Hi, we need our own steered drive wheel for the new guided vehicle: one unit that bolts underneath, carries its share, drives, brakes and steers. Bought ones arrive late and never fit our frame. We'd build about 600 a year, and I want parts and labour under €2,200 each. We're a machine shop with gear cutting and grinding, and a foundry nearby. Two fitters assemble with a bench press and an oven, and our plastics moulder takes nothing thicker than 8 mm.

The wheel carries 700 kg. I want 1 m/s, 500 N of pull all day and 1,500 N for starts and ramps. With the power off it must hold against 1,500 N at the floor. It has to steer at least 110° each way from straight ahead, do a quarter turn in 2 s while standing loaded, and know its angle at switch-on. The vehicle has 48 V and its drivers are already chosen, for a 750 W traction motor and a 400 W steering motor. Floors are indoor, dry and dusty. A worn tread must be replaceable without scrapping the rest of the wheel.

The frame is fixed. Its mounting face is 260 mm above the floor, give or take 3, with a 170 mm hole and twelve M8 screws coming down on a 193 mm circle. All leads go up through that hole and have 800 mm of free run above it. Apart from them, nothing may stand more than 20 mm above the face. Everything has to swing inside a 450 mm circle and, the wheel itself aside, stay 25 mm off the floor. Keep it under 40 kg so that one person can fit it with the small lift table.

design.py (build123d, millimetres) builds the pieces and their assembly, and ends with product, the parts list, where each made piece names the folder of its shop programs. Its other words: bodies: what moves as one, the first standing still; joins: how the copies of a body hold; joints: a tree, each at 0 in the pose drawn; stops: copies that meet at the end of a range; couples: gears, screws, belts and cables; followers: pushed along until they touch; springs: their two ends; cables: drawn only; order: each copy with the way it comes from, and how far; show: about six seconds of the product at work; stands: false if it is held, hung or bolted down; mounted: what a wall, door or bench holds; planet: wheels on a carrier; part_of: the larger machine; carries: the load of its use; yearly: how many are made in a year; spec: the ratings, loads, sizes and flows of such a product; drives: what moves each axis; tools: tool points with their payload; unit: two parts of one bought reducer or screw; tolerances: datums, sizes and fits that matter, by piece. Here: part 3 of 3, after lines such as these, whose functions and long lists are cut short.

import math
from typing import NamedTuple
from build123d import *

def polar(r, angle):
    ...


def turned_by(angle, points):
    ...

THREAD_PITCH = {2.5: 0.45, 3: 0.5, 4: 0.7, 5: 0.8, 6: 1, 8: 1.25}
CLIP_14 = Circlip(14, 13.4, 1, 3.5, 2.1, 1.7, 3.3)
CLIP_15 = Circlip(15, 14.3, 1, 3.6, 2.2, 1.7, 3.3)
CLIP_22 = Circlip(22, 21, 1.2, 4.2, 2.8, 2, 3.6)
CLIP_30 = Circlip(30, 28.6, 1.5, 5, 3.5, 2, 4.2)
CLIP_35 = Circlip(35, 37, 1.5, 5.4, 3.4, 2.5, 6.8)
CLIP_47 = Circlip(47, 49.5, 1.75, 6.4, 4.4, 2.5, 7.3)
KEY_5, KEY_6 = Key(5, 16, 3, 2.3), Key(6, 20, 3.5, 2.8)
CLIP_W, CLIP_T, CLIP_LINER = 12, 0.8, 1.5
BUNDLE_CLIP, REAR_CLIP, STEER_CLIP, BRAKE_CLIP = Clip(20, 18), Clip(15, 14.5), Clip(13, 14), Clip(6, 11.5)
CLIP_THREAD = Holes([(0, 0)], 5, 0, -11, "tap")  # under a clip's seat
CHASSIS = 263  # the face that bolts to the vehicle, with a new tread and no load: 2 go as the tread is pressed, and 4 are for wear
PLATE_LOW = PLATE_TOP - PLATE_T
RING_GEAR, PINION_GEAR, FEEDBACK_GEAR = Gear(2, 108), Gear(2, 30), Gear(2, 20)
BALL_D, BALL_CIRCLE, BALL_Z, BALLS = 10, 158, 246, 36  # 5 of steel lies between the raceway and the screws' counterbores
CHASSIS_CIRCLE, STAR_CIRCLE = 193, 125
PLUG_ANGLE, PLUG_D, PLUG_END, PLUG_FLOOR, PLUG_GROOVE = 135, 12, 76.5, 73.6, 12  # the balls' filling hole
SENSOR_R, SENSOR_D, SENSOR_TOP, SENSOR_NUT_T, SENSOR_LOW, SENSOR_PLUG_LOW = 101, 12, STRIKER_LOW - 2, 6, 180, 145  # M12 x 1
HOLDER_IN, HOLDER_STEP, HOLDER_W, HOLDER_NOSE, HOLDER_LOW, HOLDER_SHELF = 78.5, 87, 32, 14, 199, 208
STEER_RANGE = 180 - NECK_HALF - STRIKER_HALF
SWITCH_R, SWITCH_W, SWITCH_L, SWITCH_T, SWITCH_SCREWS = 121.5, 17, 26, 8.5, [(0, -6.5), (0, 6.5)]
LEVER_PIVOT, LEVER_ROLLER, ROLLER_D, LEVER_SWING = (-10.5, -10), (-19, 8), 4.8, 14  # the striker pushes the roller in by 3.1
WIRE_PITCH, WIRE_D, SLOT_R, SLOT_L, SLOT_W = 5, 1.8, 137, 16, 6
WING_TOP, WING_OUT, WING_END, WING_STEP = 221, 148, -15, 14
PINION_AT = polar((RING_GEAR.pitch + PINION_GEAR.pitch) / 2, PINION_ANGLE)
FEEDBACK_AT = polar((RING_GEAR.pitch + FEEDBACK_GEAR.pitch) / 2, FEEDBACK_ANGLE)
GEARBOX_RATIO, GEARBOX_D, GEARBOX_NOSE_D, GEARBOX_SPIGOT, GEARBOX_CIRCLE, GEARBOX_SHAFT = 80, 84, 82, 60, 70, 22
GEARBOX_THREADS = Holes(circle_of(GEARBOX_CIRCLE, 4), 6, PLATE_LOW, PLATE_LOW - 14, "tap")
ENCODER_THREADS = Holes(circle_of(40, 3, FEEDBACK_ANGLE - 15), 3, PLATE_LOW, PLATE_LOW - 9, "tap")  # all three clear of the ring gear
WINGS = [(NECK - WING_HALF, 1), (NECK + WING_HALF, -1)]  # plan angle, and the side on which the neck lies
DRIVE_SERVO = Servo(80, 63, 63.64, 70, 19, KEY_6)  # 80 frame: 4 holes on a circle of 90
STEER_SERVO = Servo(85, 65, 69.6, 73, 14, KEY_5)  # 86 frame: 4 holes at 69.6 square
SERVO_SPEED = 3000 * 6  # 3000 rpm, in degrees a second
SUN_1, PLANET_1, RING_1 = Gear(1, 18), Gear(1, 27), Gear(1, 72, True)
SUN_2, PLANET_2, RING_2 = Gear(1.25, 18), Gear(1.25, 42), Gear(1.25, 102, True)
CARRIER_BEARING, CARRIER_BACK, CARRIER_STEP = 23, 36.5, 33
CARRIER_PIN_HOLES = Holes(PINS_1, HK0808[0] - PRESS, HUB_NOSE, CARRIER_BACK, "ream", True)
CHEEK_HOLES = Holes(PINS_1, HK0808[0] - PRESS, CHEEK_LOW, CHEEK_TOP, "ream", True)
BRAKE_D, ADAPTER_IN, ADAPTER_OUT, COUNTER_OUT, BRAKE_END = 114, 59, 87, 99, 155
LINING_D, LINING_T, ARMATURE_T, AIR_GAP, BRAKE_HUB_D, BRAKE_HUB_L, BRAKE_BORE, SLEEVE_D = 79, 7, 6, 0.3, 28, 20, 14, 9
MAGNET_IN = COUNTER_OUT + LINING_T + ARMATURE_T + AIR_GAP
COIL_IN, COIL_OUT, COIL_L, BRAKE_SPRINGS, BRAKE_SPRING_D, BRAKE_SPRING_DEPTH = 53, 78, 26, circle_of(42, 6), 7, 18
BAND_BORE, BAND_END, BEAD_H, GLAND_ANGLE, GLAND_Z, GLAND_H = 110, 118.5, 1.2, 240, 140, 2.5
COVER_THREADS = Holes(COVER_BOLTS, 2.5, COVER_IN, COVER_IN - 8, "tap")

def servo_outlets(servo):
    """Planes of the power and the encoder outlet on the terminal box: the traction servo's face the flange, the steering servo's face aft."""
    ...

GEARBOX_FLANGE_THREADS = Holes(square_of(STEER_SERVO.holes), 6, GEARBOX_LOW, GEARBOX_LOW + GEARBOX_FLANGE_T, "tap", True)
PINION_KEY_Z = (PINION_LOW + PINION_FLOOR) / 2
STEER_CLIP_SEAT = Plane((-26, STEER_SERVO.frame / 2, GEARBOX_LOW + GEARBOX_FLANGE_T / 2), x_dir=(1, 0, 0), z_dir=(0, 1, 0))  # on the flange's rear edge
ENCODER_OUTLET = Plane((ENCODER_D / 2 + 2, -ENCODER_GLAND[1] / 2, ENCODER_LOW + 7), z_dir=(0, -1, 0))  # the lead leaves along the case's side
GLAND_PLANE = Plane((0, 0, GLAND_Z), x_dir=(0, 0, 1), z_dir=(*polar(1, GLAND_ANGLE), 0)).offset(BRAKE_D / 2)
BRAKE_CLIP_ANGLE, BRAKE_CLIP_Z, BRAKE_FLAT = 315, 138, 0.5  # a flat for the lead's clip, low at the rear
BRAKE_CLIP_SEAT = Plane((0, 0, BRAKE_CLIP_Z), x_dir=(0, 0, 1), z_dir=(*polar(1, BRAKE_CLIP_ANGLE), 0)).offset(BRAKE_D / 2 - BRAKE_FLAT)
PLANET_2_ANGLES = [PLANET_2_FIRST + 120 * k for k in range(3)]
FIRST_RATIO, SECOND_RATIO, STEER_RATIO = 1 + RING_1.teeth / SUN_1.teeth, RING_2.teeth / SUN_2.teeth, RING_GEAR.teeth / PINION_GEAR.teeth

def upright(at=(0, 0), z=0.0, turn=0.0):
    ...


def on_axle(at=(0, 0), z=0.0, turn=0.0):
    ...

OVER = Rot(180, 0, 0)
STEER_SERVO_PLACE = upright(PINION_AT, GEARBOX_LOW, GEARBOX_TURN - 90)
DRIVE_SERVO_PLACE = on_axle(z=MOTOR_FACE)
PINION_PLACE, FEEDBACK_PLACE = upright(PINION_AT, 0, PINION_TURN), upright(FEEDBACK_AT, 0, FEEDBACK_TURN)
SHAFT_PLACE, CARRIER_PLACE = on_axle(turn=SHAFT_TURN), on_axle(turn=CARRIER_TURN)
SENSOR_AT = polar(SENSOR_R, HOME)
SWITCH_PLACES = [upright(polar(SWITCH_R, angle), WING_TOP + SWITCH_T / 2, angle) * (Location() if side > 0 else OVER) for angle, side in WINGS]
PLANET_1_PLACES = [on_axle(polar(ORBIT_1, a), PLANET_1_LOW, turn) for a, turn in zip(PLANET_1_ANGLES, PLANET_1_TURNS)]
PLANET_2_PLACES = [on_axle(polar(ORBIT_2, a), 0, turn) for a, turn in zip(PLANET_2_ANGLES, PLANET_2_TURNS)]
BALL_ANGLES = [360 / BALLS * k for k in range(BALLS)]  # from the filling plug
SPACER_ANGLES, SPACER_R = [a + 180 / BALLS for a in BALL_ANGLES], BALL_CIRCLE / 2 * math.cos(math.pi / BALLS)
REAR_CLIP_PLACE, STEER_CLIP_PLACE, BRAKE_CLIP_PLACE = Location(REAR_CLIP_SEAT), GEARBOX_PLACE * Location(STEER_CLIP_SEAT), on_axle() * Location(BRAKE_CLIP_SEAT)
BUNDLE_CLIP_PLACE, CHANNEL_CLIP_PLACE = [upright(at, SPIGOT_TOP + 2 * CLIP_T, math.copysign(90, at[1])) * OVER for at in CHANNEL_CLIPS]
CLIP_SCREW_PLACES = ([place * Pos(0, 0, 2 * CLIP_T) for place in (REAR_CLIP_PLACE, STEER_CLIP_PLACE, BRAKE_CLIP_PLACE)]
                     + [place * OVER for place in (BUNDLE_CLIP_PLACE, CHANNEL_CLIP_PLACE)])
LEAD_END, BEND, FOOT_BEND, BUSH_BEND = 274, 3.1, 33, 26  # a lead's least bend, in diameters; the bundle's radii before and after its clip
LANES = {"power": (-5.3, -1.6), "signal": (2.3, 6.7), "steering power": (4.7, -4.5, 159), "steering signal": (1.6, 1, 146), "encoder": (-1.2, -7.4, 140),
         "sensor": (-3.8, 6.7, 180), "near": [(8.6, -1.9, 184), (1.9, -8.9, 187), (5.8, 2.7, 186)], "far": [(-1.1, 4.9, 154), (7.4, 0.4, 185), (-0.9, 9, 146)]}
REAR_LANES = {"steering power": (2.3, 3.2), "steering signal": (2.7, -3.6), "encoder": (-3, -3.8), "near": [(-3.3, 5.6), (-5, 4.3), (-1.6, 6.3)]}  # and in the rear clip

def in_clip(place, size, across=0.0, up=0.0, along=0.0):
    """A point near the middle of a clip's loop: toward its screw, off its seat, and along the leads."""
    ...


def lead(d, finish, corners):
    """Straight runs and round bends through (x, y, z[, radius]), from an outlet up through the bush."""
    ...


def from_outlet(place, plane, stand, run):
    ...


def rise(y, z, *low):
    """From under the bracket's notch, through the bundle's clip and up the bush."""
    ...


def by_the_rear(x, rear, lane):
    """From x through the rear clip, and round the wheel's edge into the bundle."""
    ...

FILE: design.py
def servo_leads():
    leads = []
    for plane, d, name in zip(servo_outlets(DRIVE_SERVO), (9, 6), ("power", "signal")):
        start, up = from_outlet(DRIVE_SERVO_PLACE, plane, 3, 0)[0], rise(*LANES[name])
        leads.append(lead(d, "black rubber", [start, (up[0][0], start.Y, start.Z), *up]))
    for plane, d, name, out in zip(servo_outlets(STEER_SERVO), (7, 6), ("steering power", "steering signal"), (3, -3.5)):
        start, aft = from_outlet(STEER_SERVO_PLACE, plane, 3, 22)
        at, run = in_clip(STEER_CLIP_PLACE, STEER_CLIP, up=out), by_the_rear(40.5, REAR_LANES[name], LANES[name])
        leads.append(lead(d, "black rubber", [start, aft, (at.X, at.Y, aft.Z), (at.X, at.Y, run[0][2]), *run]))
    return leads


def switch_leads():
    """Three wires from each switch, down through the slot in its wing."""
    leads = []
    for k in (-1, 0, 1):
        y, z, low = k * WIRE_PITCH, WING_TOP + SWITCH_T / 2, 210 + 2.4 * k
        near, far = [turned_by(angle, [(SWITCH_R + SWITCH_W / 2, y, z), (SLOT_R, y, z), (SLOT_R, y, low)]) for angle, _ in WINGS]
        run, up = by_the_rear(12 - k, REAR_LANES["near"][k + 1], LANES["near"][k + 1]), rise(*LANES["far"][k + 1])
        leads.append(lead(WIRE_D, "light grey plastic", [*near, (90, 53.5, low), (50 - k, 76.5, low), (28 - 2 * k, 76, low), *run]))
        leads.append(lead(WIRE_D, "light grey plastic", [*far, (up[0][0], 95, 200 + 2 * k), *up]))
    return leads


def brake_lead():
    """Back under the brake to its first clip, up behind it, and through the cable way to the second."""
    start, out = from_outlet(on_axle(), GLAND_PLANE, GLAND_H, 19)
    first, second = in_clip(BRAKE_CLIP_PLACE, BRAKE_CLIP), in_clip(CHANNEL_CLIP_PLACE, BRAKE_CLIP)
    r, head = BRAKE_D / 2 - BRAKE_FLAT + BRAKE_CLIP.loop, second.X - CLIP_W / 2 - 19
    behind = [on_axle(polar(r / math.cos(math.radians(22.5)), BRAKE_CLIP_ANGLE + a), first.X).position for a in (-22.5, 22.5, 67.5)]
    return lead(6, "grey plastic", [start, out, (89, out.Y, out.Z), *behind, (first.X, 36, 159), (100, second.Y, 172), (38, second.Y, second.Z),
                                    (head, second.Y, second.Z), (head, 18, LEAD_END)])


def other_leads():
    encoder = lead(5, "black rubber", [*from_outlet(upright(FEEDBACK_AT), ENCODER_OUTLET, 0, 8), *by_the_rear(47, REAR_LANES["encoder"], LANES["encoder"])])
    sensor = lead(4.5, "black rubber", [(*SENSOR_AT, SENSOR_PLUG_LOW), (*SENSOR_AT, 122), (-66, -62, 122), (-66, -62, 178), *rise(*LANES["sensor"])])
    return [brake_lead(), encoder, sensor]


# ---- The product
def one(*names):
    return [f"{name}-1" for name in names]


def each(name, count):
    return [f"{name}-{k + 1}" for k in range(count)]


def made(name, material, finish):
    return {name: {"folder": name.lower().replace(" ", "_"), "material": material, "finish": finish}}


def unit(bought, *parts):
    """The parts of one bought unit: name, material, finish, grams, and the holes that are tapped in it."""
    tapped = lambda h: [{"male": False, "d": h.d, "pitch": THREAD_PITCH[h.d], "from": [x, y, h.start], "to": [x, y, h.end]} for x, y in h.at]
    return {name: {"bought": bought, "material": material, "finish": finish, "grams": grams, **({"threads": [t for h in holes for t in tapped(h)]} if holes else {})}
            for name, material, finish, grams, *holes in parts}


def bearing(name, bought, grams):
    return unit(bought, *[(part, "bearing steel 100Cr6", "ground steel", round(share * grams)) for part, share in zip(rings_of(name), (0.48, 0.41, 0.11))])


def rings_of(name, copy=""):
    return [f"{name} {part}{copy}" for part in ("outer ring", "inner ring", "balls")]


def servo_parts(name):
    return [name + part for part in ("", " stator", " encoder", " rotor")]


def servo_unit(name, bought, grams):
    parts = zip(servo_parts(name), ("aluminium", "electrical steel and copper", "FR4", "steel and NdFeB"),
                (DARK_PAINT, "copper", "green plastic", "ground steel"), (0.3, 0.42, 0.01, 0.27))
    return unit(bought, *[(part, material, finish, round(share * grams)) for part, material, finish, share in parts])


def circlip(name, clip, grams):
    kind = "external circlip DIN 471" if clip.groove < clip.d else "internal circlip DIN 472"
    return unit(f"{kind}, {clip.d} x {clip.t}", (name, "spring steel", "steel", grams))


def parallel_key(key, grams):
    return unit(f"parallel key DIN6885 A {key.b} x {key.b} x {key.length}, steel C45", (f"Key {key.b}x{key.length}", "steel C45", "bright steel", grams))


def fine_thread(male, low, top):
    return {"threads": [{"male": male, "d": SENSOR_D, "pitch": 1, "from": [0, 0, low], "to": [0, 0, top]}]}


def clip_thread(seat):
    ends = [list(seat.offset(z).origin) for z in (CLIP_THREAD.start, CLIP_THREAD.end)]
    return {"male": False, "d": CLIP_THREAD.d, "pitch": THREAD_PITCH[CLIP_THREAD.d], "from": ends[0], "to": ends[1]}


def p_clip(name, size, grams, more=""):
    return unit(f"cable clamp for {size.d} mm, rubber-lined steel, for M5{more}", (name, "zinc steel", "black rubber", grams))


def held_to(holes, size, position):
    return {"features": [{"at": [x, y, (holes.start + holes.end) / 2], "size": size, "position": position} for x, y in holes.at]}


def hinge(name, on, place, **more):
    axes = Plane(place)
    return {"name": name, "type": "hinge", "on": on, "moves": name, "at": list(axes.origin), "axis": list(axes.z_dir), **more}


def put(copies, way=None, travel=0):
    return {"put": [copies] if isinstance(copies, str) else copies, **({"from": list(way), "travel": travel} if way else {})}


def group(name, *steps):
    return {"group": name, "steps": list(steps)}


def fill_raceway():
    """Each goes through the filling hole and round the raceway, the farthest first; the row is pushed together for the last ball."""
    inward, row = (*polar(-1, PLUG_ANGLE), 0), zip(each("Ball", BALLS) + each("Ball spacer", BALLS), BALL_ANGLES + SPACER_ANGLES)
    row = sorted(((copy, (angle + 180) % 360 - 180) for copy, angle in row), key=lambda item: -abs(item[1]))
    steps = [put(copy, inward, 32) | {"turn": {"at": [0, 0, 0], "axis": list(UP), "angle": -angle}} for copy, angle in row[:-1]]
    return steps + [put("Ball-1", inward, 32) | {"aside": {copy: [*polar(math.copysign(1.5, angle), PLUG_ANGLE + 90), 0] for copy, angle in row[-3:-1]}}]


def across(place):
    return Plane(place).x_dir


UP, DOWN, BRAKE_SIDE, MOTOR_SIDE = (0, 0, 1), (0, 0, -1), (1, 0, 0), (-1, 0, 0)
CASE_STEEL, RING_STEEL, C45, ALUMINIUM, NBR = "case-hardening steel 16MnCr5", "alloy steel 42CrMo4", "steel C45", "aluminium 6061-T6", "rubber NBR"
DARK_PAINT = "#404040 paint"
# Every screw is set with medium-strength thread locker. The gear room and the slewing ring are filled with grease for life.
STANDARD = {"Ball": "BALL 10", "Plug pin": "ISO2338 4x30", "Dowel": "ISO2338 5x16",
            "O-ring": "ORING 86x1.5", "Motor O-ring": "ORING 64x2", "Counter plate O-ring": "ORING 56x2", "Screw O-ring": "ORING 7x1.5",
            "Striker screw": "ISO4762 M6x30", "Ring screw": "ISO4762 M8x50", "Tail screw": "ISO4762 M8x45", "Star screw": "ISO7380 M8x14", "Gearbox bolt": "ISO4017 M6x20",
            "Steering servo screw": "ISO4762 M6x16", "Encoder screw": "ISO4762 M3x16", "Set screw": "ISO4026 M4x6", "Switch screw": "ISO4762 M2.5x12",
            "Holder screw": "ISO4762 M4x16", "Sensor nut": "ISO4035 M12x1", "Clip screw": "ISO4762 M5x10", "Hub screw": "ISO4762 M6x50",
            "Brake screw": "ISO4762 M5x70", "Cover screw": "ISO4762 M2.5x8", "Flange screw": "ISO4762 M6x16", "Traction servo screw": "ISO4762 M6x16"}
PIECES = {
    **made("Outer ring", RING_STEEL, "#4a4a4a blackened steel"),
    **made("Inner ring", RING_STEEL, "#555555 blackened steel"),
    **made("Filling plug", C45, "blackened steel"),
    **made("Ball spacer", "PA6", "white plastic"),
    **made("Slewing seal", NBR, "black rubber"),
    **made("Star plate", ALUMINIUM, "#e0e0e0 aluminium"),
    **made("Cable bush", NBR, "#444444 rubber"),
    **made("Striker", C45, "blackened steel"),
    **made("Base plate", "structural steel S355", "#646969 paint"),
    **made("Sensor holder", ALUMINIUM, "#333333 aluminium"),
    **made("Steering pinion", CASE_STEEL, "#b5b0a5 steel"),
    **made("Feedback pinion", C45, "#3a3a3a blackened steel"),
    **made("Bracket", "ductile iron", "#3a3a3a paint"),
    # The tread is polyurethane of 93 Shore A: under 700 kg it gives 2 mm, 8% of its thickness. The brake's 227 N m shears its bond by 0.09 MPa, or 1.1 under the patch alone.
    # No mould here takes polyurethane so thick, so it is not cast on the rim but turned from cast tube, shrunk on and bonded
    **made("Tyre", "TPU", "#353535 rubber"),
    **made("Rim", RING_STEEL, "blackened steel"),
    **made("Hub", C45, "blackened steel"),
    **made("Hub collar", C45, "blackened steel"),
    **made("Second planet", CASE_STEEL, "ground steel"),
    **made("First planet", CASE_STEEL, "ground steel"),
    **made("Carrier", CASE_STEEL, "ground steel"),
    **made("Carrier cheek", C45, "steel"),
    **made("Fixed ring gear", RING_STEEL, "steel"),
    **made("Sun shaft", CASE_STEEL, "ground steel"),
    **made("Coupling", RING_STEEL, "steel"),
    **made("Motor flange", C45, "blackened steel"),
    **made("Brake adapter", ALUMINIUM, "#d8c0a0 aluminium"),
    **made("Counter plate", C45, "#484848 blackened steel"),
    **made("Brake cover", ALUMINIUM, "#3c3c3c aluminium"),
    **{name: {"bought": size} | ({"finish": "zinc steel"} if "screw" in name else {}) for name, size in STANDARD.items()},
    **servo_unit("Traction servo", "servo motor 48 V 750 W, 19 A, 2.39 N m, 3000 rpm, 80 frame, with encoder and shaft seal", 1800),
    **servo_unit("Steering servo", "servo motor 48 V 400 W, 10 A, 1.27 N m, 3000 rpm, 86 frame, with encoder", 1600),
    **unit("planetary gearbox 80:1, two stages, 86 frame, 110 N m", ("Steering gearbox", "steel", "#8a8c8c paint", 1500, GEARBOX_THREADS, GEARBOX_FLANGE_THREADS),
           ("Gearbox output", "steel", "#8a8c8c steel", 680), ("Gearbox input", "steel", "steel", 120)),
    **unit("spring-applied brake 8 N m, 24 V 25 W, bore 14, with dust band", ("Brake magnet", "mild steel S235", "#a8aaac zinc steel", 2150, COVER_THREADS),
           ("Brake coil", "copper", "copper", 400), ("Brake armature", "mild steel S235", "grey steel", 380), ("Brake spring", "spring steel", "steel", 2),
           ("Brake rotor", "steel hub, aluminium disc with linings", "black linings", 140), ("Brake dust band", "rubber", "#a8aaac rubber", 20)),
    **unit("multi-turn absolute encoder 24 V, CANopen, 48 mm, shaft 8", ("Angle encoder", "aluminium", "aluminium", 170, ENCODER_THREADS),
           ("Angle encoder shaft", "stainless steel 303", "steel", 20)),
    **unit("sealed microswitch with roller lever, 24 V 3 A, wired, trips at 1.5 of 4.7 mm", ("Limit switch", "PBT", "#555a5a plastic", 8),
           ("Switch lever", "stainless steel 301", "stainless steel", 0.5)),
    **unit("inductive proximity sensor M12 x 1, 24 V PNP, range 4 mm", ("Home sensor", "brass", "nickel", 18)),
    **unit("washer 12.2 x 16 x 1.5", ("Sensor washer", "stainless steel 304", "stainless steel", 1)),
    **unit("ring nut M12 x 1", ("Sensor ring nut", "PA6", "#1e78c8 plastic", 0.4)),
    **unit("cable socket M12, A-coded, 4 poles", ("Sensor plug", "brass", "nickel", 16)),
    **p_clip("Cable clip", REAR_CLIP, 8), **p_clip("Steering lead clip", STEER_CLIP, 7.5), **p_clip("Brake lead clip", BRAKE_CLIP, 5),
    **p_clip("Bundle clip", BUNDLE_CLIP, 10, ", with a long leg"),
    **bearing("Wheel bearing", "ball bearing 6822, 110 x 140 x 16, 28 kN, clearance C3", 500),
    **bearing("Gear bearing", "ball bearing 6906, 30 x 47 x 9, 7.2 kN", 45),
    **bearing("Shaft bearing", "ball bearing 6202, 15 x 35 x 11, 7.8 kN", 45),
    **unit("drawn cup needle bearing HK0808, 8 x 12 x 8", ("First needle bearing", "bearing steel 100Cr6", "bright steel", 2.7)),
    **unit("drawn cup needle bearing HK1616, 16 x 22 x 16", ("Second needle bearing", "bearing steel 100Cr6", "bright steel", 16)),
    **unit("shim ring 8 x 14 x 0.5, steel, DIN 988", ("First thrust washer", "spring steel", "bright steel", 0.4)),
    **unit("thrust washer AS1629, 16 x 29 x 1", ("Second thrust washer", "spring steel", "bright steel", 3.6)),
    **unit("slotted spring pin ISO 8752 4 x 16, heavy duty, 11.24 kN", ("Ring gear dowel", "spring steel", "oiled spring steel", 0.9)),
    **unit("hardened dowel pin 8 m6 x 20, steel, ISO 8734", ("Striker dowel", "hardened steel, 60 HRC", "ground steel", 7.9)),
    **unit("hardened dowel pin 8 h5 x 24, steel", ("First planet pin", "hardened steel, 60 HRC", "ground steel", 9.5)),
    **unit("hardened dowel pin 16 h5 x 45, steel", ("Second planet pin", "hardened steel, 60 HRC", "ground steel", 71)),
    **unit("rotary shaft seal 120 x 140 x 7, type A, nbr", ("Wheel seal", "rubber", "black rubber", 45)),
    **unit("rotary shaft seal 15 x 26 x 7, type A, nbr", ("Shaft seal", "rubber", "black rubber", 5.5)),
    **circlip("Shaft circlip 14", CLIP_14, 0.6), **circlip("Shaft circlip 15", CLIP_15, 0.7), **circlip("Pinion circlip", CLIP_22, 1.5),
    **circlip("Shaft circlip 30", CLIP_30, 3.2), **circlip("Bore circlip 35", CLIP_35, 3.5), **circlip("Bore circlip 47", CLIP_47, 6.1),
    **parallel_key(KEY_5, 2.9), **parallel_key(KEY_6, 5.3),
}
PIECES["Steering gearbox"]["threads"].append(clip_thread(STEER_CLIP_SEAT))
PIECES["Brake magnet"]["threads"].append(clip_thread(BRAKE_CLIP_SEAT))
PIECES["Home sensor"] |= fine_thread(True, SENSOR_LOW, HOLDER_SHELF + 6)
PIECES["Sensor ring nut"] |= fine_thread(False, 0, 3.5)
PIECES["Sensor plug"] |= fine_thread(False, SENSOR_LOW, HOLDER_LOW - SENSOR_NUT_T - 0.5)

GEARBOX = one("Steering gearbox", "Gearbox output", "Gearbox input")
BRAKE = one("Brake magnet", "Brake coil", "Brake armature", "Brake rotor", "Brake dust band") + each("Brake spring", len(BRAKE_SPRINGS))
CLIPS = one("Cable clip", "Steering lead clip", "Brake lead clip", "Bundle clip") + ["Brake lead clip-2"]
THREE = (1, 2, 3)
WASHERS_OF = {k: each("Second thrust washer", 6)[2 * k - 2:2 * k] for k in THREE}

BODIES = {
    "frame": one("Outer ring", "Striker", "Striker dowel") + each("Striker screw", 2) + each("Slewing seal", 2),
    "swivel": one("Inner ring", "Filling plug", "Plug pin", "Star plate", "Cable bush", "Base plate", "Steering gearbox", *servo_parts("Steering servo")[:3], "Angle encoder",
                  "Sensor holder", "Home sensor", "Sensor washer", "Sensor ring nut", "Sensor nut", "Sensor plug", "Bracket", "Cable clip", "Steering lead clip",
                  "Bundle clip", "Hub", "Hub collar", "Gear bearing outer ring", "Bore circlip 47",
                  "Fixed ring gear", "Brake adapter", "Shaft bearing outer ring", "Bore circlip 35", "Counter plate", "Shaft seal", "Brake magnet",
                  "Brake coil", "Brake dust band", "Brake cover", "Counter plate O-ring", "Motor flange", "Motor O-ring", *servo_parts("Traction servo")[:3])
    + [copy for name, count in {"Ball": BALLS, "Ball spacer": BALLS, "Ring screw": 6, "Tail screw": 2, "Star screw": 4, "Gearbox bolt": 4,
                                "Steering servo screw": 4, "Encoder screw": 3, "Screw O-ring": 4,
                                "Dowel": 2, "Limit switch": 2, "Switch screw": 4, "Holder screw": 2, "O-ring": 2, "Wheel bearing inner ring": 2,
                                "Second planet pin": 3, "Brake lead clip": 2, "Clip screw": len(CLIP_SCREW_PLACES),
                                "Ring gear dowel": 4, "Hub screw": 8, "Brake spring": 6, "Brake screw": 4, "Cover screw": 6, "Flange screw": 4, "Traction servo screw": 4}.items()
       for copy in each(name, count)],
    "pinion": one("Gearbox output", "Steering pinion", "Key 6x20", "Pinion circlip"),
    "steering rotor": one("Steering servo rotor", "Gearbox input", "Key 5x16"),
    "feedback": one("Angle encoder shaft", "Feedback pinion", "Set screw"),
    **{f"lever {k}": [f"Switch lever-{k}"] for k in (1, 2)},
    "wheel": one("Rim", "Tyre") + each("Wheel bearing outer ring", 2) + each("Wheel bearing balls", 2) + each("Wheel seal", 2),
    **{f"second planet {k}": [f"Second planet-{k}", f"Second needle bearing-{k}", *WASHERS_OF[k]] for k in THREE},
    "carrier": one("Carrier", "Carrier cheek", "Gear bearing inner ring", "Gear bearing balls", "Shaft circlip 30") + each("First planet pin", 3) + each("First thrust washer", 6),
    **{f"first planet {k}": [f"First planet-{k}", f"First needle bearing-{k}"] for k in THREE},
    "traction rotor": one("Traction servo rotor", "Coupling", "Sun shaft", "Shaft bearing inner ring", "Shaft bearing balls", "Shaft circlip 15", "Brake rotor", "Shaft circlip 14")
    + ["Key 6x20-2", "Key 5x16-2", "Set screw-2"],
    "armature": one("Brake armature"),
}

# Each bearing's turning ring is pressed. Its standing ring is a push fit, shut in on both sides, so that gears find their mesh by hand and no press force passes the balls.
PRESSED = [("Plug pin-1", "Inner ring-1"), ("Dowel-1", "Bracket-1"), ("Dowel-2", "Hub-1"), ("Striker dowel-1", "Outer ring-1"), ("Shaft seal-1", "Counter plate-1"),
           ("Steering pinion-1", "Gearbox output-1"), ("Hub collar-1", "Hub-1"), ("Gear bearing inner ring-1", "Carrier-1"), ("Shaft bearing inner ring-1", "Sun shaft-1"),
           *[(copy, seat) for name, count, seat in (("Slewing seal", 2, "Outer ring-1"), ("Wheel bearing outer ring", 2, "Rim-1"),
                                                    ("Wheel seal", 2, "Rim-1"), ("Second planet pin", 3, "Hub-1"), ("First planet pin", 3, "Carrier-1"),
                                                    ("First planet pin", 3, "Carrier cheek-1"), ("Ring gear dowel", 4, "Brake adapter-1"),
                                                    ("Ring gear dowel", 4, "Fixed ring gear-1"))
             for copy in each(name, count)],
           *[(f"{stage} needle bearing-{k}", f"{stage} planet-{k}") for stage in ("First", "Second") for k in THREE]]
SNAPPED = [("Tyre-1", "Rim-1"), ("Cable bush-1", "Star plate-1"), ("Pinion circlip-1", "Gearbox output-1"), ("Bore circlip 47-1", "Hub-1"),
           ("Bore circlip 35-1", "Brake adapter-1"), ("Shaft circlip 30-1", "Carrier-1"), ("Shaft circlip 15-1", "Sun shaft-1"), ("Shaft circlip 14-1", "Sun shaft-1")]

ORDER = [
    put("Bracket-1"), put("Dowel-1", UP, 30),
    group("carrier", put("Carrier-1"), put(each("First planet pin", 3), BRAKE_SIDE, 12), put(each("First thrust washer", 6)[::2], BRAKE_SIDE, 20),
          *[step for k in THREE for step in (
              group(f"first planet {k}", put(f"First planet-{k}"), put(f"First needle bearing-{k}", BRAKE_SIDE, 12)), put(f"@first planet {k}", BRAKE_SIDE, 20))],
          put(each("First thrust washer", 6)[1::2], BRAKE_SIDE, 10), put("Carrier cheek-1", BRAKE_SIDE, 18)),
    # Each second planet goes into its window as a pack with its washers; a mandrel through the pin's hole centres it before the pin is pressed.
    group("hub", put("Hub-1"), put(rings_of("Gear bearing", "-1"), BRAKE_SIDE, 25), put("Bore circlip 47-1", BRAKE_SIDE, 18), put("@carrier", BRAKE_SIDE, 60),
          put("Shaft circlip 30-1", MOTOR_SIDE, 55),
          *[step for k, a in zip(THREE, PLANET_2_ANGLES) for step in (
              group(f"second planet {k}", put(f"Second planet-{k}"), put(f"Second needle bearing-{k}", BRAKE_SIDE, 20),
                    put(WASHERS_OF[k][0], MOTOR_SIDE, 5), put(WASHERS_OF[k][1], BRAKE_SIDE, 5)), put(f"@second planet {k}", (0, *polar(1, a)), 52))],
          put(each("Second planet pin", 3), MOTOR_SIDE, 48)),
    # At 100 C the tyre's ribs clear the rim, and it shrinks on to the wet polyurethane adhesive; a worn one is cut off, and a new one goes on the same rim.
    # Bearings and seals are pressed into the rim from its open ends, and the hub slides into mesh in plain view. It comes out the same way.
    group("wheel", put("Rim-1"), put("Tyre-1", MOTOR_SIDE, 70), put(rings_of("Wheel bearing", "-1"), BRAKE_SIDE, 26), put("Wheel seal-1", BRAKE_SIDE, 10),
          put("@hub", MOTOR_SIDE, 100), put(rings_of("Wheel bearing", "-2"), MOTOR_SIDE, 26), put("Wheel seal-2", MOTOR_SIDE, 10), put("Hub collar-1", BRAKE_SIDE, 36),
          put("Dowel-2", BRAKE_SIDE, 18), put("O-ring-1", BRAKE_SIDE, 25)),
    put("@wheel", MOTOR_SIDE, 140),
    # The first planets meet one gear at a time: the fixed ring, while the adapter's open bore reaches their teeth, and then the sun, which is turned by its free end.
    group("cartridge", put("Brake adapter-1"), put(each("Ring gear dowel", 4), MOTOR_SIDE, 10), put("O-ring-2", MOTOR_SIDE, 6), put("Fixed ring gear-1", MOTOR_SIDE, 12)),
    put("@cartridge", BRAKE_SIDE, 40), put(each("Hub screw", 8), BRAKE_SIDE, 62),
    group("sun shaft", put("Sun shaft-1"), put(rings_of("Shaft bearing", "-1"), BRAKE_SIDE, 58), put("Shaft circlip 15-1", BRAKE_SIDE, 48)),
    put("@sun shaft", BRAKE_SIDE, 115), put("Bore circlip 35-1", BRAKE_SIDE, 48),
    put(each("Screw O-ring", 4), MOTOR_SIDE, 10), put("Motor flange-1", MOTOR_SIDE, 50), put(each("Flange screw", 4), MOTOR_SIDE, 40), put("Motor O-ring-1", MOTOR_SIDE, 10),
    group("traction servo", put(one(*servo_parts("Traction servo"))), put("Key 6x20-2", across(SHAFT_PLACE), 8), put("Coupling-1", BRAKE_SIDE, 26),
          put("Set screw-2", Plane(SHAFT_PLACE).y_dir, 10)),
    put("@traction servo", MOTOR_SIDE, 50), put(each("Traction servo screw", 4), MOTOR_SIDE, 75),
    group("counter plate", put("Counter plate-1"), put("Shaft seal-1", MOTOR_SIDE, 10)), put("Counter plate O-ring-1", BRAKE_SIDE, 42),
    put("@counter plate", BRAKE_SIDE, 40), put("Key 5x16-2", across(SHAFT_PLACE), 8), put(BRAKE, BRAKE_SIDE, 26), put(each("Brake screw", 4), BRAKE_SIDE, 84),
    put("Shaft circlip 14-1", BRAKE_SIDE, 38), put("Brake cover-1", BRAKE_SIDE, 8), put(each("Cover screw", 6), BRAKE_SIDE, 14),
    group("steering servo", put(one(*servo_parts("Steering servo"))), put("Key 5x16-1", across(PINION_PLACE), 8)),
    group("home sensor", put("Sensor holder-1"), put("Home sensor-1", UP, 40), put("Sensor nut-1", DOWN, 22), put("Sensor washer-1", UP, 16), put("Sensor ring nut-1", UP, 14),
          put("Sensor plug-1", DOWN, 16)),
    group("base plate", put("Base plate-1"), put(one("Angle encoder", "Angle encoder shaft"), DOWN, 30), put(each("Encoder screw", 3), UP, 36), put("Feedback pinion-1", UP, 20),
          put("Set screw-1", across(FEEDBACK_PLACE), 20), *[put([f"Limit switch-{k}", f"Switch lever-{k}"], UP, 12) for k in (1, 2)], put(each("Switch screw", 4), UP, 15),
          put("@home sensor", DOWN, 10), put(each("Holder screw", 2), UP, 18)),
    put("@base plate", UP, 100), put(GEARBOX, DOWN, 42), put(each("Gearbox bolt", 4), UP, 32), put("Key 6x20-1", across(PINION_PLACE), 8), put("Steering pinion-1", UP, 30),
    put("Pinion circlip-1", UP, 8), put("@steering servo", DOWN, 34), put(each("Steering servo screw", 4), DOWN, 80),
    group("slewing ring", put("Outer ring-1"), put("Inner ring-1", DOWN, 32), *fill_raceway(),
          put("Filling plug-1", (*polar(-1, PLUG_ANGLE), 0), 24), put("Plug pin-1", DOWN, 33), put("Slewing seal-1", UP, 10), put("Slewing seal-2", DOWN, 14),
          put("Striker dowel-1", DOWN, 12), put("Striker-1", DOWN, 15), put(each("Striker screw", 2), UP, 45)),
    put("@slewing ring", UP, 40), put(each("Ring screw", 6) + each("Tail screw", 2), UP, 62),
    # The leads are laid, and each clip is closed round them.
    *[put(copy, Plane(place).z_dir, travel) for k, (clip, place) in enumerate(zip(CLIPS, CLIP_SCREW_PLACES)) for copy, travel in ((clip, 12), (f"Clip screw-{k + 1}", 14))],
    group("cable guide", put("Star plate-1"), put("Cable bush-1", UP, 12)),
    put("@cable guide", UP, 12), put(each("Star screw", 4), UP, 15),
]

product = {
    "name": "AGV steering drive wheel",
    "yearly": 600,
    "part_of": "automated guided vehicle",
    "stands": False,
    "mounted": ["Outer ring-1"],
    "pieces": PIECES,
    # The first planets' pins are pressed into both pieces and must stand square, so the carrier's holes are ground after the quench.
    "tolerances": {"Carrier": held_to(CARRIER_PIN_HOLES, "H6", 0.01), "Carrier cheek": held_to(CHEEK_HOLES, "H7", 0.015)},
    "bodies": BODIES,
    "joins": [[a, b, "press"] for a, b in PRESSED] + [[a, b, "snap"] for a, b in SNAPPED] + [["Tyre-1", "Rim-1", "glue"]],
    "joints": [
        hinge("steer", "frame", upright(z=BALL_Z), moves="swivel", range=[-STEER_RANGE, STEER_RANGE]),
        hinge("pinion", "swivel", upright(PINION_AT, PINION_KEY_Z)),
        hinge("steering rotor", "swivel", STEER_SERVO_PLACE),
        hinge("feedback", "swivel", upright(FEEDBACK_AT, PLATE_LOW)),
        *[hinge(f"lever {k}", "swivel", place * Pos(*LEVER_PIVOT) * OVER, range=[0, LEVER_SWING]) for k, place in zip((1, 2), SWITCH_PLACES)],
        hinge("wheel", "swivel", on_axle()),
        *[hinge(f"second planet {k}", "swivel", place) for k, place in zip(THREE, PLANET_2_PLACES)],
        hinge("carrier", "swivel", on_axle(z=CARRIER_BEARING)),
        *[hinge(f"first planet {k}", "carrier", place) for k, place in zip(THREE, PLANET_1_PLACES)],
        hinge("traction rotor", "swivel", on_axle()),
        hinge("brake", "swivel", on_axle(z=MAGNET_IN), type="slide", moves="armature", range=[0, AIR_GAP]),
    ],
    "stops": [{"joint": "steer", "at": side * STEER_RANGE, "between": ["Base plate-1", "Striker-1"]} for side in (-1, 1)]
    + [{"joint": "brake", "at": 0, "between": ["Brake armature-1", "Brake rotor-1"]}, {"joint": "brake", "at": AIR_GAP, "between": ["Brake armature-1", "Brake magnet-1"]}],
    "couples": [
        {"follows": "pinion", "drive": "steer", "ratio": STEER_RATIO, "between": ["Steering pinion-1", "Outer ring-1"], "planet": True},
        {"follows": "steering rotor", "drive": "pinion", "ratio": GEARBOX_RATIO, "between": ["Gearbox input-1", "Gearbox output-1"], "unit": True},
        {"follows": "feedback", "drive": "steer", "ratio": RING_GEAR.teeth / FEEDBACK_GEAR.teeth, "between": ["Feedback pinion-1", "Outer ring-1"], "planet": True},
        *[{"follows": f"second planet {k}", "drive": "wheel", "ratio": RING_2.teeth / PLANET_2.teeth, "between": [f"Second planet-{k}", "Rim-1"]} for k in THREE],
        {"follows": "carrier", "drive": "second planet 1", "ratio": -PLANET_2.teeth / SUN_2.teeth, "between": ["Carrier-1", "Second planet-1"]},
        *[{"follows": f"first planet {k}", "drive": "carrier", "ratio": -RING_1.teeth / PLANET_1.teeth, "between": [f"First planet-{k}", "Fixed ring gear-1"], "planet": True}
          for k in THREE],
        {"follows": "traction rotor", "drive": "carrier", "ratio": FIRST_RATIO, "between": ["Sun shaft-1", "First planet-1"], "planet": True},
    ],
    # Each switch's own spring returns its lever. It trips near 129 degrees, and stays pressed as far as the hard stop.
    "followers": [{"joint": f"lever {k}", "between": [f"Switch lever-{k}", "Striker-1"], "toward": -1} for k in (1, 2)],
    "springs": [{"copy": f"Brake spring-{k + 1}", "from": ["swivel", list(on_axle(at, MAGNET_IN + BRAKE_SPRING_DEPTH).position)],
                 "to": ["armature", list(on_axle(at, MAGNET_IN - AIR_GAP).position)]} for k, at in enumerate(BRAKE_SPRINGS)],
    # Steering: 1.27 N m x 288 x 0.91 gives 333; the driver holds the peak to 11.4 A, which is 380 at the ring and 109 at the gearbox.
    # Traction: 2.39 N m x 28.33 x 0.9, with the drag of seals and bearings, gives 61, and three times that at the peak.
    "drives": [{"joint": "steer", "by": ["Steering servo stator-1", "Steering servo rotor-1"], "rated": 330, "peak": 380,
                "speed": int(SERVO_SPEED / GEARBOX_RATIO / STEER_RATIO), "brake": False},
               {"joint": "wheel", "by": ["Traction servo stator-1", "Traction servo rotor-1"], "rated": 60, "peak": 180,
                "speed": round(SERVO_SPEED / FIRST_RATIO / SECOND_RATIO), "brake": True}],
    # The vehicle's weight stands on the chassis face, and the floor carries it at the tread.
    "tools": [{"on": "Outer ring-1", "at": [0, 0, CHASSIS], "payload_kg": 700}],
    "carries": [{"on": ["Tyre-1"], "newtons": 6870, "way": [0, 0, 1]}],
    # The drivers, the controller, the fuses and the stop button are the vehicle's.
    # 48 V battery rail, 29 A rated and 69 A peak, through a slow fuse of 30 A and the safety relay's contactor:
    #   traction driver -> traction servo, 19 A, 57 A peak: 9 mm lead, 4 x 2.5 mm2 (three phases and earth)
    #   steering driver -> steering servo, 10 A, limited to 11.4 A: 7 mm lead, 4 x 1.5 mm2
    # 5 V from each driver, 0.2 A: each servo's encoder -> its driver's feedback input: 6 mm lead, 4 screened pairs
    # 24 V rail from the vehicle's converter, 1.3 A, fused at 2 A:
    #   the traction driver's brake output, with a varistor -> brake coil, 1 A: 6 mm lead, 2 x 0.75 mm2
    #   angle encoder, 0.1 A -> the controller's CAN bus: 5 mm lead, 4 cores
    #   home sensor, 0.02 A -> the steering driver's home input: 4.5 mm lead, 3 cores, on the M12 socket
    #   each limit switch -> the steering driver's limit input of that direction: 3 wires (common, closed, open), wired closed
    # The stop button opens the safety relay, which takes the torque off both drivers and the 24 V off the brake.
    # The leads are torsion cable for 180 degrees a metre. The two clips in the channel keep twist and pull from the outlets; above them 800 hangs free
    # to the vehicle's clamp (138 degrees: 173 a metre), and each lead ends there in a keyed plug; drawn as far as the bush
    "cables": servo_leads() + other_leads() + switch_leads(),
    "order": ORDER,
    "show": [{"move": {"brake": AIR_GAP}, "seconds": 0.2}, {"move": {"wheel": 270}, "seconds": 1}, {"move": {"steer": 135, "wheel": 630}, "seconds": 2.2},
             {"move": {"steer": -45, "wheel": 990}, "seconds": 3}, {"move": {"steer": 0, "wheel": 1080}, "seconds": 0.8}, {"move": {"brake": 0}, "seconds": 0.2}],
    "spec": {"grams": 36000, "volts": 48, "watts": 1175, "mates": [["Outer ring-1", f"PCD {CHASSIS_CIRCLE}"]],
             "loads": [{"joint": "wheel", "newton_metres": 180}, {"joint": "steer", "newton_metres": 380}]},
}
